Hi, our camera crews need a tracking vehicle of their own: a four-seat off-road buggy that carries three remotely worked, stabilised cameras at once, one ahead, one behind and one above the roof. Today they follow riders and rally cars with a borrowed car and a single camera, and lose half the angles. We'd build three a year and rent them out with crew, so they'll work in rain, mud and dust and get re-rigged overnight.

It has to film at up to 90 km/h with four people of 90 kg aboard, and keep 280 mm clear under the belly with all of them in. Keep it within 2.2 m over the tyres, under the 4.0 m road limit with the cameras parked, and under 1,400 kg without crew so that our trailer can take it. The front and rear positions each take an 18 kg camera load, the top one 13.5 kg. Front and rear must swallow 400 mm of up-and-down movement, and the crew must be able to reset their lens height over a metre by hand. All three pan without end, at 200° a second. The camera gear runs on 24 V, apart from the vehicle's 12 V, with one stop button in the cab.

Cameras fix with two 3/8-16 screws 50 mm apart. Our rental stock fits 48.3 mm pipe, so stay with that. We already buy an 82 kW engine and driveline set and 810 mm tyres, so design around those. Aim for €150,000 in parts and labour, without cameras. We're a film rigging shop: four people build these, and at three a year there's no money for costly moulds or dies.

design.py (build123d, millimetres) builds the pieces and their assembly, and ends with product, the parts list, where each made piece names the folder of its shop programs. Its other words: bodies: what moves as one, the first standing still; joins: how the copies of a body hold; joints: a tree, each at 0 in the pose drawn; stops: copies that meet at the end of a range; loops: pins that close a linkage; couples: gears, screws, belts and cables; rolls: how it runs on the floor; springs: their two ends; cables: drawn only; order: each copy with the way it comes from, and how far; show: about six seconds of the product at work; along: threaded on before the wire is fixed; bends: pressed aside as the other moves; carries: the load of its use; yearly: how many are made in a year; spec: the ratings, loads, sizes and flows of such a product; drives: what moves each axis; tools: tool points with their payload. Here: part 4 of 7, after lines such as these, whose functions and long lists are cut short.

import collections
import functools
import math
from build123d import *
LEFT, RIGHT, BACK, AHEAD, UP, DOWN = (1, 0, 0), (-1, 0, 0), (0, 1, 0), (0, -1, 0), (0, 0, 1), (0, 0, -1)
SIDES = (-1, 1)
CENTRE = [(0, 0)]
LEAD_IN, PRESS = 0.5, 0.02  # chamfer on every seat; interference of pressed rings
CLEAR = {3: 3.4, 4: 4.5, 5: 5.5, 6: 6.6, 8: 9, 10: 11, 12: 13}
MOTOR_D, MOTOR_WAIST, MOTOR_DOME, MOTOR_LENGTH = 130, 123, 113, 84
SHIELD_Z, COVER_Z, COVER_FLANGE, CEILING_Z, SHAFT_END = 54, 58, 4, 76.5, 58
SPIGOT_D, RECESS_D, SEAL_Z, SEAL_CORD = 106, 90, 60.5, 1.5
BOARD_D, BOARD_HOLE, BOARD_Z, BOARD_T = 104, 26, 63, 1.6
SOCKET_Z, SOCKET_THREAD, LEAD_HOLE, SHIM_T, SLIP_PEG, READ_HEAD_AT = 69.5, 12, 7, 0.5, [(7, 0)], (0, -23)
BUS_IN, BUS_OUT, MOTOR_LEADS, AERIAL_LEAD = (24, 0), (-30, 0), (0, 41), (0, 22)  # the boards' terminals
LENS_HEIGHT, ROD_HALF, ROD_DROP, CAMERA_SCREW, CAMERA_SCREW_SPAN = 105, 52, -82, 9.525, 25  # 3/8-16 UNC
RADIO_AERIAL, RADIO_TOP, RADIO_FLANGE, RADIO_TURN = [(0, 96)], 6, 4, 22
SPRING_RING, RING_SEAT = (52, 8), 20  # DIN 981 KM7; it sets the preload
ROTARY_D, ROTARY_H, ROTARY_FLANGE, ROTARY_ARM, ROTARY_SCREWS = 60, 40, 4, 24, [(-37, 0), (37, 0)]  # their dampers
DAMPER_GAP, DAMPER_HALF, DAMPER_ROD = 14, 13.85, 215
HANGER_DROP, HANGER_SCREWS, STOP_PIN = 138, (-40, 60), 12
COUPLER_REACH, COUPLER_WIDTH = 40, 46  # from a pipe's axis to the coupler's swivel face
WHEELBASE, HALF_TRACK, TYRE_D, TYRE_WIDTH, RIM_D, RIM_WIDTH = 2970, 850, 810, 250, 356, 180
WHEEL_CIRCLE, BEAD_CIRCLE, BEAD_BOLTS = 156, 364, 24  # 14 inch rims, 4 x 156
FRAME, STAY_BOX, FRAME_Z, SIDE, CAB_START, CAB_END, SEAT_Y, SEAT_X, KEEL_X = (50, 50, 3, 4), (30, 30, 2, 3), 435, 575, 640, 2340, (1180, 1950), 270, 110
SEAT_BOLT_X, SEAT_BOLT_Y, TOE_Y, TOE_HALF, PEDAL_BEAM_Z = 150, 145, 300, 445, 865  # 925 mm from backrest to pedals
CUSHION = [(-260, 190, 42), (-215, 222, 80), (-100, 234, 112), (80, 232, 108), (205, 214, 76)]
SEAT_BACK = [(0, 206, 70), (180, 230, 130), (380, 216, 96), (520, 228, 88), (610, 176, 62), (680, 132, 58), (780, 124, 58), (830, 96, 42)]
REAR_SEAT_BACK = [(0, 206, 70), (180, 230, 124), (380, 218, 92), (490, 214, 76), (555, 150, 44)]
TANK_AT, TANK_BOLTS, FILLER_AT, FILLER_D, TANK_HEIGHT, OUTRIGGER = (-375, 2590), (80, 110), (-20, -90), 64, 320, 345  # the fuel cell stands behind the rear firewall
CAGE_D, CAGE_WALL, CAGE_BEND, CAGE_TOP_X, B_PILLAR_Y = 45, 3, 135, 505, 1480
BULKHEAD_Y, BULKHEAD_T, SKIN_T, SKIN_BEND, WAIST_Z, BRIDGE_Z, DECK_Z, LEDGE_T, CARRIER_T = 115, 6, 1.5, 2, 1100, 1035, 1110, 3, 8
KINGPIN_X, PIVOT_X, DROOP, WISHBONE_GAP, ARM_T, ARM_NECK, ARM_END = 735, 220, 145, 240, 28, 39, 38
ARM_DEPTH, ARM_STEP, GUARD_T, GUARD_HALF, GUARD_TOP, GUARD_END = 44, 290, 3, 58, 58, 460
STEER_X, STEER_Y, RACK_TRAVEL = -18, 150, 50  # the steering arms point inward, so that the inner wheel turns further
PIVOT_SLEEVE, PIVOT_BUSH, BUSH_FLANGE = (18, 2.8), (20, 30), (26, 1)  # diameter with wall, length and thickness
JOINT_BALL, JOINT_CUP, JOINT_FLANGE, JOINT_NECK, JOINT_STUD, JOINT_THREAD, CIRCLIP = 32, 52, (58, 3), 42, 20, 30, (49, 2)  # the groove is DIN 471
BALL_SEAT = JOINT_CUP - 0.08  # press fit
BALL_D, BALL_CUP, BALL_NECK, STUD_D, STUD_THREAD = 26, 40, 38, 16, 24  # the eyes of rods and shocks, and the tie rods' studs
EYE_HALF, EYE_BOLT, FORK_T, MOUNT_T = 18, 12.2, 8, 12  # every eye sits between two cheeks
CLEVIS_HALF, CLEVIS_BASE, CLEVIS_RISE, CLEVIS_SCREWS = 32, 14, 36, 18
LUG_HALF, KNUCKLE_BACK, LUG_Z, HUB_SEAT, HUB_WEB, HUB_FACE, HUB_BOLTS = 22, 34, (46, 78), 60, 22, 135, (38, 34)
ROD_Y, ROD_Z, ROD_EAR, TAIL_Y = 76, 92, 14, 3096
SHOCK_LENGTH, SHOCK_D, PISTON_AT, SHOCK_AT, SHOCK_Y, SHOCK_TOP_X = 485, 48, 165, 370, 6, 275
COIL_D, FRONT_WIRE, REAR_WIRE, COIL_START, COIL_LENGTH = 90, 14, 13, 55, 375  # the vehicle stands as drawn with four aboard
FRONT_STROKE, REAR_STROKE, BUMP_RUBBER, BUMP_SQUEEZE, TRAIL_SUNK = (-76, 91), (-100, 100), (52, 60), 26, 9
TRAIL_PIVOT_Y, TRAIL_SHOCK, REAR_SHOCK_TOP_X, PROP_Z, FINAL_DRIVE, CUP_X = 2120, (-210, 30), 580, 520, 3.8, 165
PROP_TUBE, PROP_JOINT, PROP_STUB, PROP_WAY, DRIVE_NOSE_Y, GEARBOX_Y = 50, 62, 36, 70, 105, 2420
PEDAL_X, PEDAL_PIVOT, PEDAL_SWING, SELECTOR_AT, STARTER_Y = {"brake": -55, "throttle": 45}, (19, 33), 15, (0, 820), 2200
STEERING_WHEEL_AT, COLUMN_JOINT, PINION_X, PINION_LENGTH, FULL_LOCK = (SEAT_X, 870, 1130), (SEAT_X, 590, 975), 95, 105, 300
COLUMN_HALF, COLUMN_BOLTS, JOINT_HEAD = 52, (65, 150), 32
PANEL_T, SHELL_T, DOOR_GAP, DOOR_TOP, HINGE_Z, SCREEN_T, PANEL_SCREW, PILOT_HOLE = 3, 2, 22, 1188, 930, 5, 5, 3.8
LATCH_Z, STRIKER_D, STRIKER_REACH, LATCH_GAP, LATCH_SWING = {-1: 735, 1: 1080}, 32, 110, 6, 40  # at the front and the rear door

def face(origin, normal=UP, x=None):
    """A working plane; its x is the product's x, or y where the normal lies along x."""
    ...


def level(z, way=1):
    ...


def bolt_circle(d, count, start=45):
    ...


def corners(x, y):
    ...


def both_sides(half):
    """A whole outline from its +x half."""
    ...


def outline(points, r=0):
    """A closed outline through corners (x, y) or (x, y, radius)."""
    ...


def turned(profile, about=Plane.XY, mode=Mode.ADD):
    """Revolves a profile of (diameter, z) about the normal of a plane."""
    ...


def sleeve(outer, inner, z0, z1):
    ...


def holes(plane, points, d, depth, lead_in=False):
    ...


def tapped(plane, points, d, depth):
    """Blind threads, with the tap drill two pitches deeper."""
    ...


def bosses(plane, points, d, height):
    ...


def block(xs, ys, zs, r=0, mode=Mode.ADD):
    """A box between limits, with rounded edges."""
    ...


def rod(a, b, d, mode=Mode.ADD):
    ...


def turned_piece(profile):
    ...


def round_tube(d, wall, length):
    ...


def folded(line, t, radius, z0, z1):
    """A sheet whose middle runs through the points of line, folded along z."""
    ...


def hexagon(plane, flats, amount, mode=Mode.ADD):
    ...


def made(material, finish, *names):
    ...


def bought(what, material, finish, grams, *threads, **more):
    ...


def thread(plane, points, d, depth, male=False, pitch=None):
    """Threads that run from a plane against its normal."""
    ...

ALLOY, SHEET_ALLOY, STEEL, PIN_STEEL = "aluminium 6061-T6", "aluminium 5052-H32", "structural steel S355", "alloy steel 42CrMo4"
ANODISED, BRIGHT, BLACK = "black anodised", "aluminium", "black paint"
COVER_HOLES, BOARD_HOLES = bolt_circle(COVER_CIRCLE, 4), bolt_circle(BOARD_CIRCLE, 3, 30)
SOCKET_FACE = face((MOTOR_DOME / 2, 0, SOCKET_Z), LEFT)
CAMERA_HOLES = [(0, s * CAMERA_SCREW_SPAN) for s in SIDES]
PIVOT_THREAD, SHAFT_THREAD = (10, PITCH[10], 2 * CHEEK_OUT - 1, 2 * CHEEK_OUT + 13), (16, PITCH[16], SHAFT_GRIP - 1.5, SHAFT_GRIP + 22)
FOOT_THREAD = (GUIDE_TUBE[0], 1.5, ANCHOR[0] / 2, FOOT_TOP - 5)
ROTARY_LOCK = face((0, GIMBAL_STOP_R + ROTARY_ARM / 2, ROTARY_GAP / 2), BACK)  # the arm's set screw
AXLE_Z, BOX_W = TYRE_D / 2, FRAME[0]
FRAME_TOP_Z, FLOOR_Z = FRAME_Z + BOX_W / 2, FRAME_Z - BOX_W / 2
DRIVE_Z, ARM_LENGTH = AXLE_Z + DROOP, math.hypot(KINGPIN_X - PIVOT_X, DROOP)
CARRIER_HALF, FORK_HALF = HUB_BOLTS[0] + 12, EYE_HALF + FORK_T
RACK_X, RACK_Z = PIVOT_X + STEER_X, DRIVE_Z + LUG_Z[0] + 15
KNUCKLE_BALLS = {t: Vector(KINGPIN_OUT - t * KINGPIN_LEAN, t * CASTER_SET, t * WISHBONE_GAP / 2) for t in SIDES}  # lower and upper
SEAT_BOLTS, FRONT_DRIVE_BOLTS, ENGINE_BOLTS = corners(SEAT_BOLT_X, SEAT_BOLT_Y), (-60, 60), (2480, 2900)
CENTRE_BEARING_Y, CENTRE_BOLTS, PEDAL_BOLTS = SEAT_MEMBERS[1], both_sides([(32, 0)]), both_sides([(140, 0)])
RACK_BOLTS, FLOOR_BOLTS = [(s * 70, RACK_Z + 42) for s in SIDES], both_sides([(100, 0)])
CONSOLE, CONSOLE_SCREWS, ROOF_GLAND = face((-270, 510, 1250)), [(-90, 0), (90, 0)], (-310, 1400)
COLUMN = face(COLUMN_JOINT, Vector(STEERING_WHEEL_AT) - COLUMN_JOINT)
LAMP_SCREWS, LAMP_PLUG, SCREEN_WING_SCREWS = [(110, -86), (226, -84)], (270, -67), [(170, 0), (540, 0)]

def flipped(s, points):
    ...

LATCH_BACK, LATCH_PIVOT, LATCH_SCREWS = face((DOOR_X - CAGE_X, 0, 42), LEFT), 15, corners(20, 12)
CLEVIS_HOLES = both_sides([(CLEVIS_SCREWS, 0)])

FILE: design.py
ARM_GUARD = both_sides([(-GUARD_HALF, GUARD_TOP), (-GUARD_HALF, -(ARM_T + GUARD_T) / 2)])


def make_arm_guard():
    """Shields the outer joint's boot from stones; z runs out along the lower wishbone."""
    start = ARM_STEP + 4
    with BuildPart() as guard:
        folded(ARM_GUARD, GUARD_T, 2 * GUARD_T, start, GUARD_END)
        with BuildSketch(Plane.YZ):
            add(outline([(20, start), (GUARD_TOP, start), (GUARD_TOP, GUARD_END - 50)]))
            add(outline([(GUARD_TOP, GUARD_END - 24), (GUARD_TOP, GUARD_END), (24, GUARD_END)]))
        extrude(amount=2 * GUARD_HALF, both=True, mode=Mode.SUBTRACT)
        holes(face((0, -ARM_T / 2, SHOCK_AT), BACK, UP), CLEVIS_HOLES, CLEAR[12], GUARD_T)
    return guard.part


def make_wishbone_bush():
    (d, length), (flange, t), bore = PIVOT_BUSH, BUSH_FLANGE, PIVOT_SLEEVE[0] + 0.1
    return turned_piece([(bore, t - length), (d + 3 * PRESS, t - length), (d + 3 * PRESS, 0), (flange, 0), (flange, t), (bore, t)])


def make_wishbone_sleeve():
    """The pivot bolt clamps it between the bulkheads, and the bushes turn on it."""
    return round_tube(*PIVOT_SLEEVE, 2 * BULKHEAD_Y)


def make_shock_clevis():
    """z = 0 lies on the arm, and the eye's bolt runs along y."""
    with BuildPart() as clevis:
        with BuildSketch(Plane.XZ):
            add(outline(both_sides([(CLEVIS_HALF, 0, 0), (CLEVIS_HALF, CLEVIS_BASE + 4, 10), (14, CLEVIS_RISE + 17, 14)])))
        extrude(amount=FORK_HALF, both=True)
        block((-CLEVIS_HALF, CLEVIS_HALF), (-EYE_HALF, EYE_HALF), (CLEVIS_BASE, 2 * CLEVIS_RISE), mode=Mode.SUBTRACT)
        holes(level(CLEVIS_BASE), CLEVIS_HOLES, 12, CLEVIS_BASE)
        holes(face((0, FORK_HALF, CLEVIS_RISE), BACK), CENTRE, EYE_BOLT, 2 * FORK_HALF)
    return clevis.part


def hub_seat(back):
    """The channel for the half-shaft's joint, and the hub bearing's pilot and bolts."""
    block((-back, HUB_SEAT - HUB_WEB), (-200, 200), (-LUG_Z[0], LUG_Z[0]), mode=Mode.SUBTRACT)
    seat = face((HUB_SEAT, 0, 0), LEFT)
    holes(seat, CENTRE, 76, HUB_WEB, lead_in=True)
    holes(seat, corners(*HUB_BOLTS), CLEAR[10], HUB_WEB)


def upright(steering):
    """A knuckle about the half-shaft's joint; steering: the side on which its upper lug runs on as a steering arm."""
    with BuildPart() as knuckle:
        with BuildSketch(Plane.YZ.offset(-KNUCKLE_BACK)):
            low, high = LUG_Z
            arm = [(CARRIER_HALF, low, 9), (STEER_Y + 16, low, 2), (STEER_Y + 16, high, 2)]
            add(outline([(y * steering, z, r) for y, z, r in [(-CARRIER_HALF, high, 2), (-CARRIER_HALF, -high, 2), (CARRIER_HALF, -high, 2), *arm]]))
        extrude(amount=KNUCKLE_BACK + HUB_SEAT)
        hub_seat(KNUCKLE_BACK)
        lower, upper = KNUCKLE_BALLS.values()  # the lugs are cut back for the lower arm and the half-shaft at full droop and lock
        block((-KNUCKLE_BACK, upper.X - JOINT_STUD), (-CARRIER_HALF, CARRIER_HALF), (0, high), mode=Mode.SUBTRACT)
        block((-KNUCKLE_BACK, lower.X - JOINT_STUD), (-200, 200), (-high, 0), mode=Mode.SUBTRACT)
        for s in SIDES:
            block((-KNUCKLE_BACK, HUB_SEAT - HUB_WEB), (steering * lower.Y + s * JOINT_STUD, s * 200), (-high, 0), mode=Mode.SUBTRACT)
        block((15, HUB_SEAT), (steering * (CARRIER_HALF + 10), steering * 200), (0, high), mode=Mode.SUBTRACT)
        for t, at in KNUCKLE_BALLS.items():
            holes(face((at.X, steering * at.Y, t * high), (0, 0, t)), CENTRE, JOINT_STUD, high)
        holes(level(high), [(STEER_X, steering * STEER_Y)], STUD_D, high - low)
    return knuckle.part


TRAIL_BOLTS = [(y, s * 60) for y in (-36, 4) for s in SIDES]


def make_left_knuckle():
    return upright(1)


def make_right_knuckle():
    return upright(-1)


def make_rear_carrier():
    """Behind the hub it has a fork for each radius rod."""
    with BuildPart() as carrier:
        with BuildSketch(Plane.YZ.offset(-LUG_HALF)):
            front, back = (ROD_Y + s * (EYE_HALF + ROD_EAR) for s in SIDES)
            half = [(-CARRIER_HALF, LUG_Z[1] - 2, 2), (front, LUG_Z[1] - 8, 9), (front, ROD_Z + 20, 2), (back, ROD_Z + 20, 2), (back, ROD_Z - 26, 10), (CARRIER_HALF + 8, 20, 20)]
            add(outline(half + [(y, -z, r) for y, z, r in reversed(half)]))
        extrude(amount=LUG_HALF + HUB_SEAT)
        hub_seat(LUG_HALF)
        block((-LUG_HALF, BALL_CUP / 2 + 4), (ROD_Y - EYE_HALF, ROD_Y + EYE_HALF), (-200, 200), mode=Mode.SUBTRACT)
        holes(face((0, back, 0), BACK), [(0, s * ROD_Z) for s in SIDES], EYE_BOLT, back - front)
        tapped(face((-LUG_HALF, 0, 0), RIGHT), TRAIL_BOLTS, 10, 20)
    return carrier.part


def make_trailing_arm():
    with BuildPart() as arm:
        x, y = TRAIL_PIVOT_Y - WHEELBASE, FRAME_Z - AXLE_Z
        with BuildSketch():
            add(outline([(x - ARM_END, y - ARM_END, ARM_END - 2), (-260, -50, 60), (-60, -78, 20), (58, -78, 30), (58, 78, 30), (-60, 78, 20), (-260, 62, 60),
                         (x - ARM_END, y + ARM_END, ARM_END - 2)]))
        extrude(amount=ARM_T / 2, both=True)
        holes(level(ARM_T / 2), CENTRE, 96, ARM_T)
        holes(level(ARM_T / 2), TRAIL_BOLTS, CLEAR[10], ARM_T)
        for s in SIDES:
            holes(level(s * ARM_T / 2, s), [(x, s * y)], BALL_SEAT, ARM_T, lead_in=True)
            holes(level(s * ARM_T / 2, s), TRAIL_BOLTS, 17, TRAIL_SUNK)
        holes(face((*TRAIL_SHOCK, ARM_T / 2), UP, BACK), CLEVIS_HOLES, EYE_BOLT, ARM_T)
    return arm.part


def ball(at, d, mode=Mode.ADD):
    with Locations(at):
        Sphere(d / 2, mode=mode)


def ball_eye(plane, width):
    """A housing round a ball, open on both sides for its stud to lean."""
    turned(sleeve(BALL_CUP, 0, -width / 2, width / 2), plane)
    turned([(0, -width / 2 - 1), (39, -width / 2 - 1), (22, -6), (22, 6), (39, width / 2 + 1), (0, width / 2 + 1)], plane, Mode.SUBTRACT)
    ball(plane.location, BALL_D + 0.1, Mode.SUBTRACT)


def make_ball_cup():
    """Its flange and its oval mouth are on the stud's side, +z; the far side is closed."""
    with BuildPart() as cup:
        (flange, t), (groove, clip), half = JOINT_FLANGE, CIRCLIP, ARM_T / 2
        turned([(0, -half - 6), (JOINT_CUP, -half - 6), (JOINT_CUP, -half - clip - 0.15), (groove, -half - clip - 0.15), (groove, -half), (JOINT_CUP, -half),
                (JOINT_CUP, half), (flange, half), (flange, half + t), (0, half + t)])
        ball((0, 0, 0), JOINT_BALL + 0.1, Mode.SUBTRACT)
        with BuildSketch(Plane.XZ):
            add(outline(both_sides([(15, 3), (37, half + t + 2)])))
        extrude(amount=14, both=True, mode=Mode.SUBTRACT)
    return cup.part


def make_circlip():
    with BuildPart() as clip:
        add(round_tube(CIRCLIP[0] + 10, 5, CIRCLIP[1]))
        bosses(level(0), [(30, s * 7) for s in SIDES], 9, CIRCLIP[1])
        holes(level(CIRCLIP[1]), [(30, s * 7) for s in SIDES], 2.5, CIRCLIP[1])
        block((0, JOINT_CUP), (-2, 2), (0, CIRCLIP[1]), mode=Mode.SUBTRACT)
    return clip.part


def ball_stud(d, neck, stud, length):
    with BuildPart() as pin:
        ball((0, 0, 0), d)
        turned([(0, 0), (stud - 4, 0), (2 * stud - 19, 23), (stud + 5, neck - 7), (stud, neck), (stud, neck + length), (0, neck + length)])
        hexagon(level(neck - 7), 1.5 * stud, 7)
    return pin.part


def make_ball_stud():
    return ball_stud(JOINT_BALL, JOINT_NECK, JOINT_STUD, JOINT_THREAD)


def make_eye_ball():
    with BuildPart() as eye:
        ball((0, 0, 0), BALL_D)
        rod((0, 0, -EYE_HALF), (0, 0, EYE_HALF), 17)
        rod((0, 0, -EYE_HALF), (0, 0, EYE_HALF), 12.1, Mode.SUBTRACT)
    return eye.part


RADIUS_ROD_LINE = Vector(KINGPIN_X - PIVOT_X, WHEELBASE + ROD_Y - TAIL_Y + EYE_HALF, -DROOP)


def eyed_rod(length):
    with BuildPart() as link:
        rod((16, 0, 0), (length - 16, 0, 0), 20)
        for x in (0, length):
            ball_eye(face((x, 0, 0)), 22)
    return link.part


def make_tie_rod():
    """The mouths of its eyes are slotted along the rod, for the full droop."""
    with BuildPart() as link:
        add(eyed_rod(ARM_LENGTH))
        with BuildSketch(Plane.XZ):
            with Locations((0, 0), (ARM_LENGTH, 0)):
                for s in SIDES:
                    add(outline(both_sides([(10, s * 3), (24, s * 9), (24, s * 12)])[::s]))
        extrude(amount=7, both=True, mode=Mode.SUBTRACT)
    return link.part


def make_tie_rod_stud():
    return ball_stud(BALL_D, BALL_NECK, STUD_D, STUD_THREAD)


def make_radius_rod():
    return eyed_rod(RADIUS_ROD_LINE.length)


def make_radius_rod_ball():
    return make_eye_ball()


def make_front_shock_ball():
    return make_eye_ball()


def make_rear_shock_ball():
    return make_eye_ball()


def shock_body(stroke):
    """z runs from the upper ball to the lower one."""
    with BuildPart() as body:
        end = COIL_START + COIL_LENGTH + stroke[0] - BUMP_RUBBER[1] + BUMP_SQUEEZE
        turned([(0, 16), (20, 16), (20, 30), (SHOCK_D, 40), (SHOCK_D, end), (16.1, end),
                (16.1, PISTON_AT + stroke[1] + 6), (38, PISTON_AT + stroke[1] + 6), (38, PISTON_AT + stroke[0] - 6), (0, PISTON_AT + stroke[0] - 6)])
        ball_eye(face((0, 0, 0), LEFT), 22)
    return body.part


def make_front_shock_body():
    return shock_body(FRONT_STROKE)


def make_rear_shock_body():
    return shock_body(REAR_STROKE)


def make_front_shock_rod():
    with BuildPart() as shaft:
        seat = COIL_START + COIL_LENGTH
        turned([(0, PISTON_AT - 6), (37.9, PISTON_AT - 6), (37.9, PISTON_AT + 6), (16, PISTON_AT + 6), (16, seat), (COIL_D - 2, seat), (COIL_D - 2, seat + 6), (20, seat + 20),
                (20, SHOCK_LENGTH - 16), (0, SHOCK_LENGTH - 16)])
        ball_eye(face((0, 0, SHOCK_LENGTH), LEFT), 22)
    return shaft.part


def make_rear_shock_rod():
    return make_front_shock_rod()


def make_preload_ring():
    return turned_piece(sleeve(COIL_D - 2, SHOCK_D, COIL_START - 12, COIL_START))


def make_front_bump_rubber():
    (d, length), seat = BUMP_RUBBER, COIL_START + COIL_LENGTH
    return turned_piece([(16, seat - length), (d - 16, seat - length), (d, seat - length / 2), (d, seat), (16, seat)])


def make_rear_bump_rubber():
    return make_front_bump_rubber()


def make_front_road_spring():
    return round_tube(COIL_D, FRONT_WIRE, COIL_LENGTH)


def make_rear_road_spring():
    return round_tube(COIL_D, REAR_WIRE, COIL_LENGTH)


# ---- Driveline, wheels and cab: all bought, their outsides
PROP_LINE, PINION_SHORT, SLIP_Y, OUTPUT_Y = face((0, 0, PROP_Z), BACK), 17.2, CENTRE_BEARING_Y + 18, GEARBOX_Y - 18
PROP_PIN = face((0, OUTPUT_Y + 10, PROP_Z - PROP_TUBE / 2), DOWN)  # for the pin that holds the rear length's spline in the output shaft


def drive_cups(y):
    """The bearing necks of an axle drive's two outputs."""
    rod((-CUP_X, y, DRIVE_Z), (CUP_X, y, DRIVE_Z), 80)
    rod((-CUP_X, y, DRIVE_Z), (CUP_X, y, DRIVE_Z), 40.1, Mode.SUBTRACT)


def make_drive_cup():
    """A side gear's shaft with the bell of the inner constant-velocity joint."""
    with BuildPart() as cup:
        turned([(0, 0.1), (40, 0.1), (40, CUP_X + 0.1), (72, CUP_X + 0.1), (72, PIVOT_X + 8), (0, PIVOT_X + 8)])
        ball((0, 0, PIVOT_X), 52.1, Mode.SUBTRACT)
    return cup.part


def make_front_drive():
    with BuildPart() as drive:
        block((-135, 135), (-85, 85), (FRAME_TOP_Z, FRAME_TOP_Z + 30), 8)
        rod((-90, 0, DRIVE_Z), (90, 0, DRIVE_Z), 170)
        rod((0, 0, PROP_Z), (0, DRIVE_NOSE_Y, PROP_Z), 80)
        drive_cups(0)
        holes(face((0, DRIVE_NOSE_Y, PROP_Z), BACK), CENTRE, PROP_STUB + 0.1, DRIVE_NOSE_Y - PINION_SHORT + 0.2)
        holes(level(FRAME_TOP_Z, -1), corners(KEEL_X, FRONT_DRIVE_BOLTS[1]), 10, 18)
    return drive.part


def make_gearbox():
    with BuildPart() as gearbox:
        block((-135, 135), (GEARBOX_Y, 3010), (FRAME_TOP_Z, FRAME_TOP_Z + 110), 14)
        block((-120, 120), (2790, 3040), (FRAME_TOP_Z + 20, 800), 50)
        drive_cups(WHEELBASE)
        for d, depth in ((PROP_TUBE + 0.1, 60.2), (PROP_STUB + 0.1, WHEELBASE - PINION_SHORT + 0.2 - GEARBOX_Y)):
            holes(face((0, GEARBOX_Y, PROP_Z), AHEAD), CENTRE, d, depth)
        holes(level(FRAME_TOP_Z, -1), [(s * KEEL_X, -y) for s in SIDES for y in ENGINE_BOLTS], 10, 18)
    return gearbox.part


def make_engine():
    with BuildPart() as engine:
        block((-230, 170), (GEARBOX_Y, 2780), (FRAME_TOP_Z + 110, 800), 40)
        block((-200, 120), (2470, 2690), (760, 1010), 25)  # cylinders and head
        with BuildSketch(Plane.YZ.offset(150)):
            with Locations((2740, 740)):
                SlotOverall(560, 260)  # the variator's cover
        extrude(amount=120)
        rod((-330, 2950, 960), (330, 2950, 960), 150)  # silencer
        rod((-60, 2660, 950), (-60, 2950, 950), 50)
    return engine.part


def universal_joint(y):
    """Two yokes and the cups of their cross, which go with their shaft"""
    for s, across in zip(SIDES, (Vector(LEFT), Vector(UP))):
        rod((0, y + s * 14, PROP_Z), (0, y + s * 30, PROP_Z), PROP_JOINT)
        rod(across * -28 + (0, y, PROP_Z), across * 28 + (0, y, PROP_Z), 24)


def make_propeller_shaft():
    """The front length: it runs in the centre bearing, and ends in a spline."""
    with BuildPart() as shaft:
        joint, end = DRIVE_NOSE_Y + 50, CENTRE_BEARING_Y - 16
        turned([(0, PINION_SHORT), (PROP_STUB, PINION_SHORT), (PROP_STUB, joint + 20), (PROP_TUBE, joint + 20), (PROP_TUBE, end), (PROP_STUB, end),
                (PROP_STUB, SLIP_Y + 50), (0, SLIP_Y + 50)], PROP_LINE)
        universal_joint(joint)
    return shaft.part


def make_rear_propeller_shaft():
    """Its slip yoke slides on the front length's spline; its own spline is pinned in the output shaft."""
    with BuildPart() as shaft:
        joints = SLIP_Y + 95, OUTPUT_Y - 32
        turned([(0, SLIP_Y + 60), (PROP_STUB + 0.1, SLIP_Y + 60), (PROP_STUB + 0.1, SLIP_Y), (PROP_TUBE, SLIP_Y), (PROP_TUBE, joints[0] - 20), (PROP_STUB, joints[0] - 20),
                (PROP_STUB, joints[0] + 20), (PROP_TUBE, joints[0] + 20), (PROP_TUBE, joints[1] - 20), (PROP_STUB, joints[1] - 20),
                (PROP_STUB, OUTPUT_Y + 38), (0, OUTPUT_Y + 38)], PROP_LINE)
        for y in joints:
            universal_joint(y)
        holes(PROP_PIN, CENTRE, 6, PROP_TUBE)
    return shaft.part


def make_output_shaft():
    """The gearbox's last shaft: a splined socket ahead, the rear axle's pinion behind."""
    with BuildPart() as shaft:
        turned([(0, OUTPUT_Y + 40), (PROP_STUB + 0.1, OUTPUT_Y + 40), (PROP_STUB + 0.1, OUTPUT_Y), (PROP_TUBE, OUTPUT_Y), (PROP_TUBE, GEARBOX_Y + 60),
                (PROP_STUB, GEARBOX_Y + 60), (PROP_STUB, WHEELBASE - PINION_SHORT), (0, WHEELBASE - PINION_SHORT)], PROP_LINE)
        holes(PROP_PIN, CENTRE, 6, PROP_TUBE)
    return shaft.part

def make_centre_bearing():
    with BuildPart() as bearing:
        rise = PROP_Z - FRAME_TOP_Z
        block((-44, 44), (-20, 20), (0, 22), 3)
        block((-24, 24), (-12, 12), (0, rise))
        rod((0, -15, rise), (0, 15, rise), 76)
        rod((0, -15, rise), (0, 15, rise), PROP_STUB + 0.1, Mode.SUBTRACT)
        holes(level(0, -1), CENTRE_BOLTS, 10, 18)
    return bearing.part


def make_inner_half_shaft():
    with BuildPart() as shaft:
        ball((0, 0, 0), 52)
        turned([(0, 0), (26, 0), (26, 45), (52, 55), (44, 68), (48, 80), (38, 92), (41, 104), (32, 116), (32, 300), (24.1, 300), (24.1, 180), (0, 180)])
    return shaft.part


def make_outer_half_shaft():
    with BuildPart() as shaft:
        ball((0, 0, ARM_LENGTH), 52)
        turned([(0, 220), (24, 220), (24, ARM_LENGTH - 116), (41, ARM_LENGTH - 104), (38, ARM_LENGTH - 92), (48, ARM_LENGTH - 80), (24, ARM_LENGTH - 68), (24, ARM_LENGTH), (0, ARM_LENGTH)])
    return shaft.part


def make_hub_bearing():
    """z runs outward from the kingpin."""
    with BuildPart() as bearing:
        turned([(50.1, HUB_SEAT - 10), (75.9, HUB_SEAT - 10), (75.9, HUB_SEAT), (126, HUB_SEAT), (126, HUB_SEAT + 16), (86, HUB_SEAT + 16), (86, 95), (50.1, 95)])
        block((-40, 40), (50, 140), (HUB_SEAT + 2, HUB_SEAT + 14))
        block((-50, 50), (98, 148), (HUB_SEAT + 8, 126), 8)  # brake caliper
        rod((0, 0, 99.5), (0, 0, 106.5), 254, Mode.SUBTRACT)
        holes(level(HUB_SEAT, -1), corners(*HUB_BOLTS), 10, 16)
    return bearing.part


def make_wheel_hub():
    with BuildPart() as hub:
        turned([(0, -8), (70, -8), (70, HUB_SEAT - 10.1), (50, HUB_SEAT - 10.1), (50, 95.1), (80, 95.1), (80, 100), (250, 100), (250, 106), (90, 106),
                (90, HUB_FACE - 12), (184, HUB_FACE - 12), (184, HUB_FACE), (69.8, HUB_FACE), (69.8, HUB_FACE + 50), (0, HUB_FACE + 50)])
        bosses(level(HUB_FACE), bolt_circle(WHEEL_CIRCLE, 4), 12, 32)
        ball((0, 0, 0), 52.1, Mode.SUBTRACT)
        holes(level(0), CENTRE, 52.1, 10)
    return hub.part


def make_tyre():
    with BuildPart() as tyre:
        half = [(RIM_D, RIM_WIDTH / 2), (400, RIM_WIDTH / 2), (440, 112), (600, TYRE_WIDTH / 2), (700, 121), (762, 106), (TYRE_D - 22, 78), (TYRE_D - 14, 62), (TYRE_D - 36, 60),
                (TYRE_D - 32, 52), (TYRE_D - 8, 50), (TYRE_D, 24), (TYRE_D, 5), (TYRE_D - 24, 4)]
        with BuildSketch(Plane.XZ):
            side = [(d / 2, z, 60 * (d in (600, 700))) for d, z in half]
            add(outline(side + [(r, -z, blend) for r, z, blend in reversed(side)]))
        revolve(axis=Axis.Z)
        with Locations(*[Rot(0, 0, 12 * k + 3 * s) * Pos(TYRE_D / 2 - 4, 0, s * 66) * Rot(14, 0, 0) * Rot(0, -s * 13, 0) for k in range(30) for s in SIDES]):
            Box(44, 15, 132, mode=Mode.SUBTRACT)  # between the tread blocks
    return tyre.part


NUT_CONE = [(14 + 2 * (z + 6) * math.tan(math.radians(30)), z) for z in (-6, 2)]  # 60 degree wheel nut seat


def make_wheel_nut():
    with BuildPart() as nut:
        turned([(0, -6), *NUT_CONE, (0, 2)])
        hexagon(level(2), 19, 14)
        holes(level(16), CENTRE, 12, 22)
    return nut.part


def make_rim():
    with BuildPart() as rim:
        seat, w = KINGPIN_X + HUB_FACE - HALF_TRACK, RIM_WIDTH / 2
        turned([(70, seat), (200, seat), (344, 62), (344, -w - 6), (392, -w - 6), (392, -w), (RIM_D, -w), (RIM_D, w), (394, w), (394, w + 14), (334, w + 14),
                (334, 78), (200, seat + 14), (70, seat + 14)])
        holes(level(w), bolt_circle(WHEEL_CIRCLE, 4), CLEAR[12], w)
        for at in bolt_circle(WHEEL_CIRCLE, 4):
            turned([(0, -6), *NUT_CONE, (0, 2)], face((*at, seat + 14)), Mode.SUBTRACT)
        holes(level(w), bolt_circle(268, 10), 56, w)
    return rim.part


def make_bead_bolts():
    with BuildPart() as bolts:
        with BuildSketch(level(RIM_WIDTH / 2 + 14)):
            with PolarLocations(BEAD_CIRCLE / 2, BEAD_BOLTS):
                RegularPolygon(7, 6)
        extrude(amount=6)
    return bolts.part


PINION = Vector(PINION_X, STEER_Y + 16, RACK_Z - 20)
STEERING_LINE = Plane(PINION, z_dir=COLUMN.origin - PINION)
STEERING_REACH = (COLUMN.origin - PINION).length
GAITER, GAITER_D = face(STEERING_LINE.offset((TOE_Y + SKIN_T / 2 - PINION.Y) / STEERING_LINE.z_dir.Y).origin, BACK), 76
COLUMN_LENGTH = round((Vector(STEERING_WHEEL_AT) - COLUMN_JOINT).length)


def make_rack_housing():
    with BuildPart() as housing:
        reach, along = RACK_X - 18 - RACK_TRAVEL, STEERING_LINE.z_dir
        rod((-reach, STEER_Y, RACK_Z), (reach, STEER_Y, RACK_Z), 52)
        block((-95, 95), (BULKHEAD_Y + BULKHEAD_T, STEER_Y + 10), (RACK_Z, RACK_Z + 58))
        rod(PINION - along * 25, PINION + along * (PINION_LENGTH - 25), 50)
        rod((0, STEER_Y + 10, RACK_Z + 10), (0, STEER_Y + 10, RACK_Z + 125), 64)  # the assist motor
        rod(PINION, PINION + along * PINION_LENGTH, 24.1, Mode.SUBTRACT)
        rod((-reach, STEER_Y, RACK_Z), (reach, STEER_Y, RACK_Z), 26.1, Mode.SUBTRACT)
        holes(face((0, BULKHEAD_Y + BULKHEAD_T, 0), AHEAD), RACK_BOLTS, 10, 18)
    return housing.part


def make_rack_bar():
    with BuildPart() as bar:
        rod((-RACK_X, STEER_Y, RACK_Z), (RACK_X, STEER_Y, RACK_Z), 26)
        for s in SIDES:
            block((s * (RACK_X - 18), s * (RACK_X + 14)), (STEER_Y - 16, STEER_Y + 16), (RACK_Z - 15, RACK_Z + 15))
        holes(level(RACK_Z + 15), both_sides([(RACK_X, STEER_Y)]), STUD_D, 30)
    return bar.part


def make_steering_pinion():
    with BuildPart() as pinion:
        turned([(0, 0.1), (24, 0.1), (24, PINION_LENGTH - 24.9), (42, PINION_LENGTH - 24.9), (42, PINION_LENGTH + 3), (0, PINION_LENGTH + 3)])
        ball((0, 0, PINION_LENGTH), JOINT_HEAD + 0.1, Mode.SUBTRACT)
        holes(level(PINION_LENGTH + 3), CENTRE, JOINT_HEAD + 0.1, 3)
    return pinion.part


def make_steering_shaft():
    """Its splined halves slide together in a crash."""
    with BuildPart() as shaft:
        low, high = PINION_LENGTH, STEERING_REACH
        turned([(0, low), (18, low), (18, low + 30), (34, low + 40), (34, low + 260), (22, low + 260), (22, high - 40), (18, high - 30), (18, high), (0, high)])
        for z in (low, high):
            ball((0, 0, z), JOINT_HEAD)
    return shaft.part


def make_steering_gaiter():
    with BuildPart() as gaiter:
        turned([(0, -SKIN_T - 3), (GAITER_D + 4, -SKIN_T - 3), (GAITER_D + 4, -SKIN_T), (GAITER_D, -SKIN_T), (GAITER_D, 0), (GAITER_D + 8, 0), (GAITER_D + 8, 3), (0, 3)])
        along = GAITER.to_local_coords(COLUMN.origin)
        rod(-along, along, 34.4, Mode.SUBTRACT)
    return gaiter.part


COLUMN_SIDES = [face((s * COLUMN_HALF, 0, 0), (s, 0, 0), UP) for s in SIDES]
COLUMN_THREADS = [(z, 0) for z in COLUMN_BOLTS]


def make_column_housing():
    """It has a ball bearing at each end."""
    with BuildPart() as housing:
        rod((0, 0, 40), (0, 0, COLUMN_LENGTH - 18.1), 56)
        for z in COLUMN_BOLTS:
            rod((-COLUMN_HALF, 0, z), (COLUMN_HALF, 0, z), 28)
        rod((0, 0, 0), (0, 0, COLUMN_LENGTH), 24.1, Mode.SUBTRACT)
        for side in COLUMN_SIDES:
            holes(side, COLUMN_THREADS, 8, 18)
    return housing.part


def make_steering_wheel():
    with BuildPart() as wheel:
        turned([(0, -3), (42, -3), (42, 39.9), (24, 39.9), (24, COLUMN_LENGTH), (0, COLUMN_LENGTH)])
        ball((0, 0, 0), JOINT_HEAD + 0.1, Mode.SUBTRACT)
        holes(level(0), CENTRE, JOINT_HEAD + 0.1, 3)
        with Locations((0, 0, COLUMN_LENGTH)):
            Torus(155, 15)
            Cylinder(45, 36)
            with PolarLocations(90, 3):
                Box(125, 30, 10)
    return wheel.part


def bucket_section(half, reach):
    """A padded shell with a bolster at each edge; the sitter is toward -y."""
    return outline(both_sides([(0.6 * half, -30, 30), (0.82 * half, -reach, 10), (half, -reach, 10), (half, 8, 24), (0.74 * half, 38, 30)]))


def bucket_seat(back, lean):
    with BuildPart() as seat:
        loft([face((0, y, 205 - y / 12), BACK) * bucket_section(half, reach) for y, half, reach in CUSHION], ruled=True)
        hip = Plane(Pos(0, 190, 200) * Rot(-lean, 0, 0))
        loft([hip.offset(z) * bucket_section(half, reach) for z, half, reach in back], ruled=True)
        with BuildSketch(Plane(hip.location * Plane.XZ.location)):
            with Locations(*both_sides([(55, back[3][0])])):
                SlotOverall(70, 32)  # for the harness
        extrude(amount=60, both=True, mode=Mode.SUBTRACT)
        for s in SIDES:
            block((s * (SEAT_BOLT_X - 15), s * (SEAT_BOLT_X + 15)), (-SEAT_BOLT_Y - 25, SEAT_BOLT_Y + 25), (0, 195), 3)  # side frame
        holes(level(0, -1), SEAT_BOLTS, 10, 18)
    return seat.part


def make_seat():
    return bucket_seat(SEAT_BACK, 10)


def make_rear_seat():
    return bucket_seat(REAR_SEAT_BACK, 6)


def floor_box(half, half_length, height):
    block((-half, half), (-half_length, half_length), (0, height), 14)
    holes(level(0, -1), FLOOR_BOLTS, 8, 20)


def make_fuel_tank():
    with BuildPart() as tank:
        deck = DECK_Z + CAGE_D / 2 - FRAME_TOP_Z
        block((-110, 110), (-170, 170), (0, TANK_HEIGHT), 14)
        turned([(0, TANK_HEIGHT - 10), (50, TANK_HEIGHT - 10), (50, deck - 6), (FILLER_D, deck - 6), (FILLER_D, deck + 20), (0, deck + 20)], face((*FILLER_AT, 0)))  # neck and vented cap
        holes(level(0, -1), corners(*TANK_BOLTS), 10, 18)
    return tank.part


def make_rig_battery():
    with BuildPart() as battery:
        floor_box(130, 115, 188)
    return battery.part


def make_starter_battery():
    with BuildPart() as battery:
        floor_box(140, 70, 175)
    return battery.part


def lever_fork(x, y, z):
    """Two cheeks and the pin of a bought unit's lever."""
    for s in SIDES:
        block((x + s * 8.1, x + s * 18), (y - 16, y + 16), (0, z + 14), 3)
    rod((x - 12, y, z), (x + 12, y, z), 10)


def lever_to(y, z):
    rod((-8, 0, 0), (8, 0, 0), 26)
    rod((0, 0, 0), (0, y, z), 15)
    rod((-8, 0, 0), (8, 0, 0), 10.1, Mode.SUBTRACT)


PEDAL_BACK = face((0, 0, 0), AHEAD)


def make_pedal_box():
    """y = 0 lies on the pedal beam, and z runs down."""
    with BuildPart() as box:
        block((-160, 160), (0, 43), (-15, 15), 3)
        block((-30, 30), (2, 43), (-85, 0), 3)  # master cylinder
        for x in PEDAL_X.values():
            lever_fork(x, *PEDAL_PIVOT)
        holes(PEDAL_BACK, PEDAL_BOLTS, 10, 18)
    return box.part


def make_pedal():
    with BuildPart() as pedal:
        lever_to(22, 230)
        block((-30, 30), (18, 32), (200, 270), 4)
    return pedal.part


def make_selector_housing():
    with BuildPart() as housing:
        block((-30, 30), (-55, 55), (0, 4))
        block((-22, 22), (-36, 36), (0, 20), 3)
        bosses(level(0, -1), CENTRE, 30, 10)
        lever_fork(0, 0, 36)
    return housing.part


def make_selector_lever():
    with BuildPart() as lever:
        lever_to(0, 170)
        ball((0, 0, 180), 44)
    return lever.part


def make_radiator():
    with BuildPart() as radiator:
        block((-215, 215), (-150, 150), (0, 40), 4)
        bosses(level(40), CENTRE, 270, 50)
        holes(level(0, -1), both_sides([(200, 0)]), 8, 18)
    return radiator.part


def make_console():
    with BuildPart() as console:
        block((-130, 130), (-30, 90), (0, 45), 6)
        block((-120, 120), (60, 84), (30, 170), 6)  # monitor
        holes(level(0, -1), CONSOLE_SCREWS, 8, 20)
    return console.part


def make_stop_button():
    with BuildPart() as button:
        turned([(0, 0), (22, 0), (22, 14), (40, 14), (40, 22), (26, 28), (0, 28)], face((90, 90, 24), BACK))
    return button.part


# ---- Parts list ----
PIECES = {
    **{f"Bearing 6004 {ring} ring": {"bought": "BEARING 6004"} for ring in ("inner", "outer")},
    "Bearing 3201 outer ring": bought(DOUBLE_ROW := "double-row angular contact ball bearing 3201-2RS, 12 x 32 x 15.9, 5.6 kN static", "bearing steel", "ground steel", 39),
    "Bearing 3201 inner ring": bought(DOUBLE_ROW, "bearing steel", "ground steel", 19),
    **made(ALLOY, ANODISED, "Motor housing", "Motor shaft", "Motor shield", "Motor cover", "Pod lid"),
    **made("FR4", "green", "Driver board", "Control board"),
    "Stator": bought(MOTOR := "frameless torque motor 115 x 25, bore 72, 4.3 N m, 12 N m peak, 24 V 3 A winding", "laminated silicon steel", "steel", 689),
    "Windings": bought(MOTOR, "copper, potted", "copper", 230),
    "Rotor": bought(MOTOR, "steel ring with neodymium magnets", "nickel", 367),
    "Motor bearing outer ring": bought(THIN := "slim crossed roller bearing 50 x 66 x 8, full complement, sealed, 9.8 kN static", "bearing steel", "ground steel", 56),
    "Motor bearing inner ring": bought(THIN, "bearing steel", "ground steel", 27),
    "Shaft seal": bought("springless lip seal 50 x 58 x 4", "rubber NBR", "black rubber", 5),
    "Lead seal": bought("slit sealing insert for a 22 mm bore and a 2.5 mm lead", "silicone", "black rubber", 5),
    "Stop buffer": bought("buffer 10 x 6, 90 Shore A", "rubber NBR", "black rubber", 0.6),
    "Encoder ring": bought("absolute magnetic encoder ring 49 x 34, 20 bit", "stainless steel 430", "steel", 24),
    "Read head": bought("encoder read head module 3.3 V, SPI", "FR4", "black plastic", 2),
    "Cover seal": {"bought": "ORING 103.6x1.5", "material": "rubber EPDM"},
    "Slip ring body": bought(SLIP := "capsule slip ring 22 mm, 2 x 10 A and 8 signal ways", "aluminium", "black plastic", 40),
    "Slip ring rotor": bought(SLIP, "aluminium", "gold", 14),
    "Bus socket": bought("keyed push-pull socket with plug, size 1B, M12 x 1, 4 poles of 10 A", "brass", "nickel", 12, thread(level(0), CENTRE, SOCKET_THREAD, 4, True, 1)),
    "Preload shim": bought("laminated shim ring 61 x 65.8, peeled to set the preload", "stainless steel 304", "steel", 2),
    "Shield grommet": bought("sleeve grommet 7 x 5 x 8", "silicone", "black rubber", 0.2),
    "Stub aerial": bought("stub aerial 2.4 GHz, M8 x 1", "brass", "black plastic", 8, thread(level(0), CENTRE, 8, 6, True, 1)),
    **made(ALLOY, ANODISED, "Saddle", "Pan tube", "Front roll tube", "Rear roll tube", "Roll beam", "Front cradle", "Rear cradle", "Platform", "Motor pad", "Riser",
           "Pan nose", "Camera spacer", "Stage block", "Cage plate", "Cage post", "Roof base", "Yoke", "Yoke cover", "Yoke ear", "Tilt hub", "Tilt frame", "Roll carrier", "Roof cradle", "Roof platform"),
    **made(SHEET_ALLOY, ANODISED, "Tilt bow", "Pod stand", "Arm guard"),
    **made(ALLOY, "grey paint", "Pan box top", "Pan box slant", "Pan box drop"),
    "Aerial puck": bought("satellite and radio aerial puck on a stem, M8 x 1", "ASA", "black plastic", 160, thread(level(0), CENTRE, 8, 6, True, 1)),
    "Inertial sensor": bought("inertial sensor module 24 V, CAN", "aluminium", ANODISED, 22),
    "Radio body": bought("satellite receiver and data radio 24 V, on a flange", "aluminium", BLACK, 380, thread(level(RADIO_TOP), RADIO_AERIAL, 8, 7, pitch=1)),
    "Dome aerial": bought("dome aerial 2.4 GHz, M8 x 1", "ASA", "#8c1c24 plastic", 40, thread(level(0), CENTRE, 8, 6, True, 1)),
    **{name: bought(f"camera screw 3/8-16 x {n}, hexagon socket", "stainless steel 304", "steel", round(12 + n / 2), thread(level(0), CENTRE, CAMERA_SCREW, n, True, 25.4 / 16))
       for name, n in (("Camera screw", 24), ("Long camera screw", 50))},
    "Yoke grommet": bought("sleeve grommet 18 x 14 x 10", "rubber EPDM", "black rubber", 1),
    "Arm grommet": bought("sleeve grommet 18 x 14 x 57", "rubber EPDM", "black rubber", 7),
    "Camera body": bought(CAMERA := "cinema camera package with zoom lens, matte box, sender and battery", "aluminium", BLACK, 6500,
                          thread(level(-LENS_HEIGHT, -1), CAMERA_HOLES, CAMERA_SCREW, 12, pitch=25.4 / 16)),
    "Lens": bought(CAMERA, "aluminium", ANODISED, 2700),
    "Matte box": bought(CAMERA, "PC-ABS", "black plastic", 1100),
    "Video sender": bought(CAMERA, "aluminium", "#8c1c24 paint", 600),
    "Camera battery": bought(CAMERA, "PC-ABS", "grey plastic", 2200),
    "Recorder case": bought("recorder in a padded rain case", "PP", "light grey plastic", 1800, thread(level(0, -1), CAMERA_HOLES, CAMERA_SCREW, 21, pitch=25.4 / 16)),
    **made(ALLOY, ANODISED, "Post clamp", "Base plate", "Root cheek", "Arm link", "Tip cheek", "Nose block", "Damper cross", "Rocker", "Swing block",
           "Damper horn", "Hanger cheek", "Bumper bar", "Hanger plate", "Head plate", "Hanger disc", "Head disc",
           "Rear root cheek", "Top beam", "Lower beam", "Rear tip cheek", "Gimbal block", "Hanger lug", "Strut cap", "Front guide tube", "Rear guide tube"),
    "Post collar": {"folder": "post_clamp", "material": ALLOY, "finish": BRIGHT},
    **made("stainless steel 304", "stainless steel", "Pivot spacer", "Pivot sleeve", "Swing spacer", "Swing sleeve", "Bush sleeve", "Front plunger", "Rear plunger"),
    **made(PIN_STEEL, "zinc steel", "Spring bar", "Stop post"),
    **{name: {**made(PIN_STEEL, "zinc steel", name)[name], "threads": thread(level(top), CENTRE, d, top - low, True)}
       for name, (d, _, low, top) in (("Pivot pin", PIVOT_THREAD), ("Swing shaft", SHAFT_THREAD))},
    **made("spring steel", BLACK, "Front spring", "Rear spring"),
    **made("rubber EPDM", "black rubber", "Bumper sleeve"),
    "Tommy screw": bought("tommy screw M8 x 55", "stainless steel 304", "blackened steel", 130, thread(level(0), CENTRE, 8, 55, True)),
    "Strut foot": {**made(ALLOY, ANODISED, "Strut foot")["Strut foot"], "threads": thread(level(FOOT_THREAD[3]), CENTRE, FOOT_THREAD[0], FOOT_THREAD[3] - FOOT_THREAD[2], True, FOOT_THREAD[1])},
    "Spring ring": bought("slotted ring nut DIN 981 KM7", "steel C45", "blackened steel", 60, thread(level(RING_SEAT), CENTRE, FOOT_THREAD[0], SPRING_RING[1], pitch=FOOT_THREAD[1])),
    **{name: bought("adjustable oil damper 21 x 110, trunnion mounted", "steel C35", finish, grams, *[thread(face((s * DAMPER_HALF, 0, 0), (s, 0, 0)), CENTRE, 6, 9.7) for s in SIDES])
       for name, finish, grams in (("Damper cylinder", ANODISED, 150), ("Damper rod", "chrome", 75))},
    "Shoulder screw": bought("ground pivot bolt 8 x 12.25, M6 x 9, socket head, 12.9", PIN_STEEL, "blackened steel", 12, thread(level(0), CENTRE, 6, 9, True)),
    "Spring bar bush": bought("plain bush 8 x 10 x 12, dry running, 80 MPa", "PA66 GF30", "grey plastic", 0.5),
    "Rotary damper": bought(ROTARY := "two-vane oil damper 60 x 40 with drive arm, adjustable to 150 N m at 50 degrees a second, where its relief valve opens", "steel C35", BLACK, 660),
    "Rotary damper arm": bought(ROTARY, "steel C35", BLACK, 100, thread(ROTARY_LOCK, CENTRE, 4, (ROTARY_ARM - STOP_PIN) / 2)),
    "Hardened dowel 12x50": bought("hardened dowel pin 12 m6 x 50, steel, ISO 8734", "hardened steel, 60 HRC", "ground steel", 44),
    "Soft bush": bought("collared isolation bush 28 x 12 as fitted, 60 Shore A", "rubber EPDM", "black rubber", 7),
    "Large washer": bought("large washer ISO 7093 M8", "stainless steel 304", "steel", 6),
    **made(ALLOY, BRIGHT, "Front post", "Rear post", "Front brace", "Rear brace", "Top pipe", "Brace tie", "Roof rail", "Cross pipe",
           "Tower leg", "Tower tie", "Tower diagonal", "Tower plate", "Pipe socket", "Top bridge"),
    "Swivel coupler": bought("forged coupler clamp for 48.3 mm pipe, M12 swivel stud, 500 kg", "aluminium", BRIGHT, 280, thread(face((COUPLER_REACH, 0, 0), RIGHT), CENTRE, 12, 13, True)),
    "Half coupler": bought("forged half coupler clamp for 48.3 mm pipe, M12, 500 kg", "aluminium", BRIGHT, 270, thread(face((COUPLER_REACH, 0, 0), LEFT), CENTRE, 12, 14.5)),
    "Video receiver": bought("video receiver 24 V with aerials, on a pipe clamp", "aluminium", BLACK, 1100),
    "Cable tie": bought("cable tie 8 x 350", "PA6", "black plastic", 5),
    "Junction box": bought("junction box 24 V with fused outlets and CAN repeater, on a pipe clamp", "PC", "black plastic", 2500),
    **made(STEEL, BLACK, "Sill", "Cross member", "Front keel", "Rear keel", "Left hoop", "Right hoop", "Roof bar", "Waist bar", "Middle pillar", "Floor",
           "Front firewall", "Rear firewall", "Nose bulkhead", "Shock bulkhead", "Tail bulkhead", "Tail gusset", "Deck rail", "Shock hanger", "Trailing arm boss",
           "Roof crush tube", "Skid rail", "Door post", "Slider post", "Shock bridge", "Shock lug", "Rod pad", "Rod web", "Flap hanger",
           "Crush tube", "Post carrier", "Carrier stay", "Bumper rail", "Bumper wing", "Bonnet frame", "End member", "Bearing member", "Pedal beam", "Tank outrigger",
           "Left cage stay", "Right cage stay", "Cage diagonal", "Deck tie", "Side brace", "Column bracket", "Striker boss", "Slider strut", "Panel tab"),
    **made("mild steel S235", BLACK, "Left bumper leg", "Right bumper leg", "Dash", "Fascia", "Tunnel", "Rock slider", "Left rock slider",
           "Tunnel web", "Tunnel hatch", "Bumper hoop", "Left bumper hoop", "Left bumper shoulder", "Right bumper shoulder", "Shoulder foot", "Bumper plate"),
    **made(STEEL, "zinc steel", "Shock clevis"),
    **made("stainless steel 304", "stainless steel", "Wishbone sleeve"),
    **made("rubber EPDM", "black rubber", "Mud flap"),
    **made(SHEET_ALLOY, BLACK, "Side panel", "Quarter panel", "Left front arch", "Right front arch", "Rear arch", "Left rear arch", "Front door", "Rear door", "Roof", "Rear deck",
           "Front door rib", "Rear door rib", "Roof rib", "Wing ledge"),
    **made(SHEET_ALLOY, "white paint", "Number plate", "Sun strip"),
    **made(ALLOY, ANODISED, "Door rail", "Wishbone", "Left knuckle", "Right knuckle", "Rear carrier", "Trailing arm"),
    **made("ASA", "#1b4f9e plastic", "Left wing", "Right wing"),
    **made("ASA", "black plastic", "Bonnet", "Left brow", "Right brow", "Nose panel", "Left lamp housing", "Right lamp housing", "Left quarter moulding", "Right quarter moulding"),
    **made("PC", "#3c4250 plastic", "Screen wing"),
    **made("PC", "clear", "Windscreen"),
    **made("spring steel", "dark grey paint", "Front road spring", "Rear road spring"),
    **dict.fromkeys(("Hinge pin", "Hinge barrel"), bought("weld-on torque hinge 14 x 400 with a 70 degree stop", ALLOY, BLACK, 100)),
    "Latch housing": bought(LATCH := "two-stage vehicle door slam latch, ECE R11, 9 kN", PIN_STEEL, "zinc steel", 330, thread(LATCH_BACK, LATCH_SCREWS, PANEL_SCREW, 12)),
    "Latch tongue": bought(LATCH, PIN_STEEL, "zinc steel", 70),
    "Striker": bought("hardened door striker bolt 12, M12", PIN_STEEL, "zinc steel", 52, thread(level(-LATCH_GAP), CENTRE, 12, 20, True)),
    "Steering gaiter": bought("steering shaft gaiter for a 76 mm hole in 1.5 mm sheet", "rubber EPDM", "black rubber", 35),
    "Witness camera": bought("action camera with its own cell, on a jointed arm with a pipe clamp", "aluminium", BLACK, 950),
    "Grommet": bought("grommet for a 20 mm hole in 2 mm sheet", "rubber EPDM", "black rubber", 3),
    "Firewall grommet": bought("grommet for a 32 mm hole in 1.5 mm sheet", "rubber NBR", "black rubber", 5),
    "Tube plug": bought("ribbed plug for tube 32 x 2", "LDPE", "black plastic", 5),
    "Cable clip": bought("P-clip for 12 mm cable", "PA6", "black plastic", 2),
    **{f"{side} headlamp": bought(f"LED headlamp unit 12 V 20 W, {side.lower()}", "PC", "#8a9099 plastic", 420, thread(face((0, 0, 0), DOWN, RIGHT), flipped(-s, LAMP_SCREWS), 6, 9.5))
       for s, side in zip(SIDES, ("Right", "Left"))},
    "Ball cup": bought(BALL_JOINT := "flanged press-in suspension ball joint 52, 32 mm ball, high angle, M20 stud", PIN_STEEL, "zinc steel", 400),
    "Ball stud": bought(BALL_JOINT, PIN_STEEL, "zinc steel", 310, thread(level(JOINT_NECK, -1), CENTRE, JOINT_STUD, JOINT_THREAD, True)),
    "Circlip": bought("circlip DIN 471 52 x 2", "spring steel", "blackened steel", 11, flexible=True),
    "Wishbone bush": bought("flanged plain bush 18 x 20 x 30, dry running, 80 MPa", "PA66 GF30", "grey plastic", 3),
    "Wheel nut": bought("wheel nut M12 x 1.5, 60 degree cone, class 10", PIN_STEEL, "zinc steel", 36, thread(level(16), CENTRE, 12, 22, pitch=1.5)),
    "Tie rod": bought(TIE_ROD := "tie rod with two ball joints, M16 studs", PIN_STEEL, BLACK, 1100),
    "Tie rod stud": bought(TIE_ROD, PIN_STEEL, "zinc steel", 120, thread(level(BALL_NECK, -1), CENTRE, STUD_D, STUD_THREAD, True)),
    "Radius rod": bought(RADIUS_ROD := "radius rod with two spherical bearings, bore 12", PIN_STEEL, BLACK, 1100),
    "Front shock body": bought(FRONT_SHOCK := "coil-over damper 485 long, stroke 167, spherical eyes, bump rubber", PIN_STEEL, BLACK, 2000, thread(level(40, -1), CENTRE, SHOCK_D, 110, True, 2)),
    "Front shock rod": bought(FRONT_SHOCK, PIN_STEEL, "chrome", 900),
    "Rear shock body": bought(REAR_SHOCK := "coil-over damper 485 long, stroke 200, spherical eyes, bump rubber", PIN_STEEL, BLACK, 2000, thread(level(40, -1), CENTRE, SHOCK_D, 110, True, 2)),
    "Rear shock rod": bought(REAR_SHOCK, PIN_STEEL, "chrome", 900),
    **{name + " ball": bought(unit, PIN_STEEL, "chrome", 50) for name, unit in (("Radius rod", RADIUS_ROD), ("Front shock", FRONT_SHOCK), ("Rear shock", REAR_SHOCK))},
    **{name + " bump rubber": bought(unit, "polyurethane foam rubber", "black rubber", 55) for name, unit in (("Front", FRONT_SHOCK), ("Rear", REAR_SHOCK))},
    "Preload ring": bought("spring seat ring nut M48 x 2", "aluminium", ANODISED, 95, thread(level(COIL_START), CENTRE, SHOCK_D, 12, pitch=2)),
    "Engine": bought(DRIVELINE := "driveline set: 82 kW twin-cylinder petrol motor, variator, gearbox, front drive, shafts, hubs and disc brakes", "aluminium A380", "dark grey paint", 98000),
    "Gearbox": bought(DRIVELINE, "aluminium A380", "aluminium", 47500, thread(level(FRAME_TOP_Z, -1), [(s * KEEL_X, -y) for s in SIDES for y in ENGINE_BOLTS], 10, 18)),
    "Front drive": bought(DRIVELINE, "aluminium A380", "dark grey paint", 14000, thread(level(FRAME_TOP_Z, -1), corners(KEEL_X, FRONT_DRIVE_BOLTS[1]), 10, 18)),
    "Output shaft": bought(DRIVELINE, PIN_STEEL, "steel", 4500),
    "Propeller shaft": bought(DRIVELINE, PIN_STEEL, BLACK, 5400),
    "Rear propeller shaft": bought(DRIVELINE, PIN_STEEL, BLACK, 5100),
    "Centre bearing": bought(DRIVELINE, "cast iron", BLACK, 950, thread(level(0, -1), CENTRE_BOLTS, 10, 18)),
    "Drive cup": bought(DRIVELINE, PIN_STEEL, "blackened steel", 3000),
    "Inner half-shaft": bought(DRIVELINE, PIN_STEEL, BLACK, 2400),
    "Outer half-shaft": bought(DRIVELINE, PIN_STEEL, BLACK, 1800),
    "Hub bearing": bought(DRIVELINE, "cast iron", BLACK, 3400, thread(level(HUB_SEAT, -1), corners(*HUB_BOLTS), 10, 16)),
    "Wheel hub": bought(DRIVELINE, "cast iron", "blackened steel", 7000, thread(level(HUB_FACE, -1), bolt_circle(WHEEL_CIRCLE, 4), 12, 32, True, 1.5)),
    "Tyre": bought(WHEEL := "bead-lock rim 14 x 7, 4 x 156, with mud tyre 32 x 10 R14", "rubber NR", "black rubber", 19000),
    "Rim": bought(WHEEL, "aluminium A356", BLACK, 7500),
    "Bead bolts": bought(WHEEL, "stainless steel 304", "steel", 145),
    "Rack housing": bought(RACK := "electrically assisted steering rack 12 V 6 kN, with jointed sliding shaft, column and wheel", "aluminium A380", "dark grey paint", 3600,
                           thread(face((0, BULKHEAD_Y + BULKHEAD_T, 0), AHEAD), RACK_BOLTS, 10, 18)),
    "Rack bar": bought(RACK, PIN_STEEL, "chrome", 2000, thread(face((0, STEER_Y, RACK_Z - 15), DOWN), both_sides([(RACK_X, 0)]), STUD_D, 30)),
    "Steering pinion": bought(RACK, PIN_STEEL, "steel", 480),
    "Steering shaft": bought(RACK, PIN_STEEL, BLACK, 1400),
    "Column housing": bought(RACK, "aluminium A380", BLACK, 1100, *[thread(side, COLUMN_THREADS, 8, 18) for side in COLUMN_SIDES]),
    "Steering wheel": bought(RACK, PIN_STEEL, "black plastic", 2900),
    **{name: bought(f"{kind} bucket seat on steel side frames, with harness", "PP", "black plastic", grams, thread(level(0, -1), SEAT_BOLTS, 10, 18))
       for name, kind, grams in (("Seat", "high-back", 13000), ("Rear seat", "low-back", 12000))},
    "Fuel tank": bought("fuel cell 22 litres in an aluminium can, with pump, filler neck, vented cap and roll-over valve, filled", "aluminium", BLACK, 21500,
                        thread(level(0, -1), corners(*TANK_BOLTS), 10, 18)),
    "Rig battery": bought("LiFePO4 battery 24 V 60 Ah with protection, thermistor, isolator and 40 A fuse", "ABS", "black plastic", 15000, thread(level(0, -1), FLOOR_BOLTS, 8, 20)),
    "Starter battery": bought("AGM starter battery 12 V 30 Ah in a case, with fuse box", "PP", "black plastic", 10500, thread(level(0, -1), FLOOR_BOLTS, 8, 20)),
    "Pedal box": bought(PEDALS := "pedal box with tandem master cylinder, return springs and stops", "aluminium A380", "dark grey paint", 1900, thread(PEDAL_BACK, PEDAL_BOLTS, 10, 18)),
    "Pedal": bought(PEDALS, PIN_STEEL, BLACK, 450),
    "Selector housing": bought(SHIFTER := "gear selector with detents, park lock and key switch", "aluminium A380", BLACK, 380),
    "Selector lever": bought(SHIFTER, PIN_STEEL, BLACK, 330),
    "Radiator": bought("radiator with 12 V 120 W fan", "aluminium", BLACK, 7000, thread(level(0, -1), both_sides([(200, 0)]), 8, 18)),
    "Console": bought(DESK := "operator console 24 V with monitor, 80 A contactor and latching stop button", "aluminium", BLACK, 2600, thread(level(0, -1), CONSOLE_SCREWS, 8, 20)),
    "Stop button": bought(DESK, "PA6", "red plastic", 22),
}


# ---- Layout: where each copy sits, what it moves with, and how it goes in ----
PLACES, PLUGS, BODIES = {}, {}, {"chassis": []}
JOINS, JOINTS, STOPS, LOOPS, COUPLES, SPRINGS, BENDS, DRIVES, TOOLS, CABLES = ([] for _ in range(10))


def standard(name, code):
    PIECES.setdefault(name, {"bought": code})
    return name


def cap_screw(d, length):
    return standard(f"Cap screw M{d}x{length}", f"ISO4762 M{d}x{length}")


def lock_nut(d):
    return standard(f"Lock nut M{d}", f"ISO7040 M{d}")


def dowel(d, length):
    return standard(f"Dowel {d}x{length}", f"ISO2338 {d}x{length}")


def copies(name, piece):
    return [place * piece for place in PLACES[name]]


class Bench:
    """A group that is put together in a frame of its own."""

    def __init__(self, name, place=Location()):
        self.name, self.place, self.steps = name, place, []

    def point(self, p):
        return list((self.place * Pos(*p)).position)

    def way(self, v, at=Location()):
        return list(((self.place * at * Pos(*v)).position - (self.place * at).position).normalized())

    def step(self, parts, way=None, travel=60):
        """Copies (piece, body, place) that go in together: from way, or along their own z."""
        names, parts = [], [(piece, body, at.location if isinstance(at, Plane) else at) for piece, body, at in parts]
        for piece, body, at in parts:
            PLACES.setdefault(piece, []).append(self.place * at)
            names.append(f"{piece}-{len(PLACES[piece])}")
            BODIES.setdefault(body, []).append(names[-1])
        self.steps.append({"put": names, "from": self.way(way) if way else self.way(UP, parts[0][2]), "travel": travel})
        return names

    def put(self, piece, body, at=Location(), way=None, travel=60, **joins):
        copy, = self.step([(piece, body, at)], way, travel)
        JOINS.extend([copy, other, kind] for kind, others in joins.items() for other in ([others] if isinstance(others, str) else others))
        return copy

    def comes(self, *moves):
        """The last step's way, as straight moves from its place outward."""
        self.steps[-1] = {"put": self.steps[-1]["put"], "path": [list(Vector(self.way(move)) * Vector(move).length) for move in moves]}

    def unit(self, pieces, body, at=Location(), way=None, travel=60):
        return self.step([(piece, body, at) for piece in pieces], way, travel)

    def each(self, piece, body, plane, points, travel=40):
        at = plane.location if isinstance(plane, Plane) else plane
        return self.step([(piece, body, at * Pos(*p)) for p in points], travel=travel)

    def add(self, group, way, travel=60):
        self.steps += [{"group": group.name, "steps": group.steps}, {"put": ["@" + group.name], "from": self.way(way), "travel": travel}]

    def joint(self, name, kind, on, moves, at, axis, span=None, **more):
        JOINTS.append({"name": name, "type": kind, "on": on, "moves": moves, "at": self.point(at), "axis": self.way(axis), **({"range": list(span)} if span else {}), **more})

    def loop(self, a, b, at, axis):
        LOOPS.append({"between": [a, b], "at": self.point(at), "axis": self.way(axis)})

    def via(self, body, p, way):
        return [body, self.point(p), self.way(way)]


def cable(d, *through, finish="black rubber"):
    CABLES.append({"d": d, "finish": finish, "through": list(through)})


def close_cover(bench, body, board, screw):
    bench.put("Cover seal", body, level(SEAL_Z))
    bench.add(board, UP)
    bench.each(cap_screw(3, 8), body, level(BOARD_Z + BOARD_T), BOARD_HOLES)
    cover = Bench(bench.name + " cover", bench.place)
    cover.put("Motor cover", body)
    cover.put("Bus socket", body, SOCKET_FACE)
    bench.add(cover, UP)
    bench.each(screw, body, level(COVER_Z + COVER_FLANGE), COVER_HOLES)
    # The socket's lead is 130 mm long: it is plugged into the board with the cover held beside it, and then lies in a loop.
    loop = [((MOTOR_DOME / 2 - 8, 0), RIGHT), ((39, -16), (-1, -4, 0)), ((6, -42), RIGHT), ((-10, -30), BACK), ((8, -20), LEFT)]
    cable(1.5, *[bench.via(body, (*p, SOCKET_Z + 3 * (k > 0)), way) for k, (p, way) in enumerate(loop)], bench.via(body, (*BUS_IN, BOARD_Z + BOARD_T + 2), (0, 4, -1)))
    bench.plug = bench.via(body, (MOTOR_DOME / 2 + 12, 0, SOCKET_Z), RIGHT)
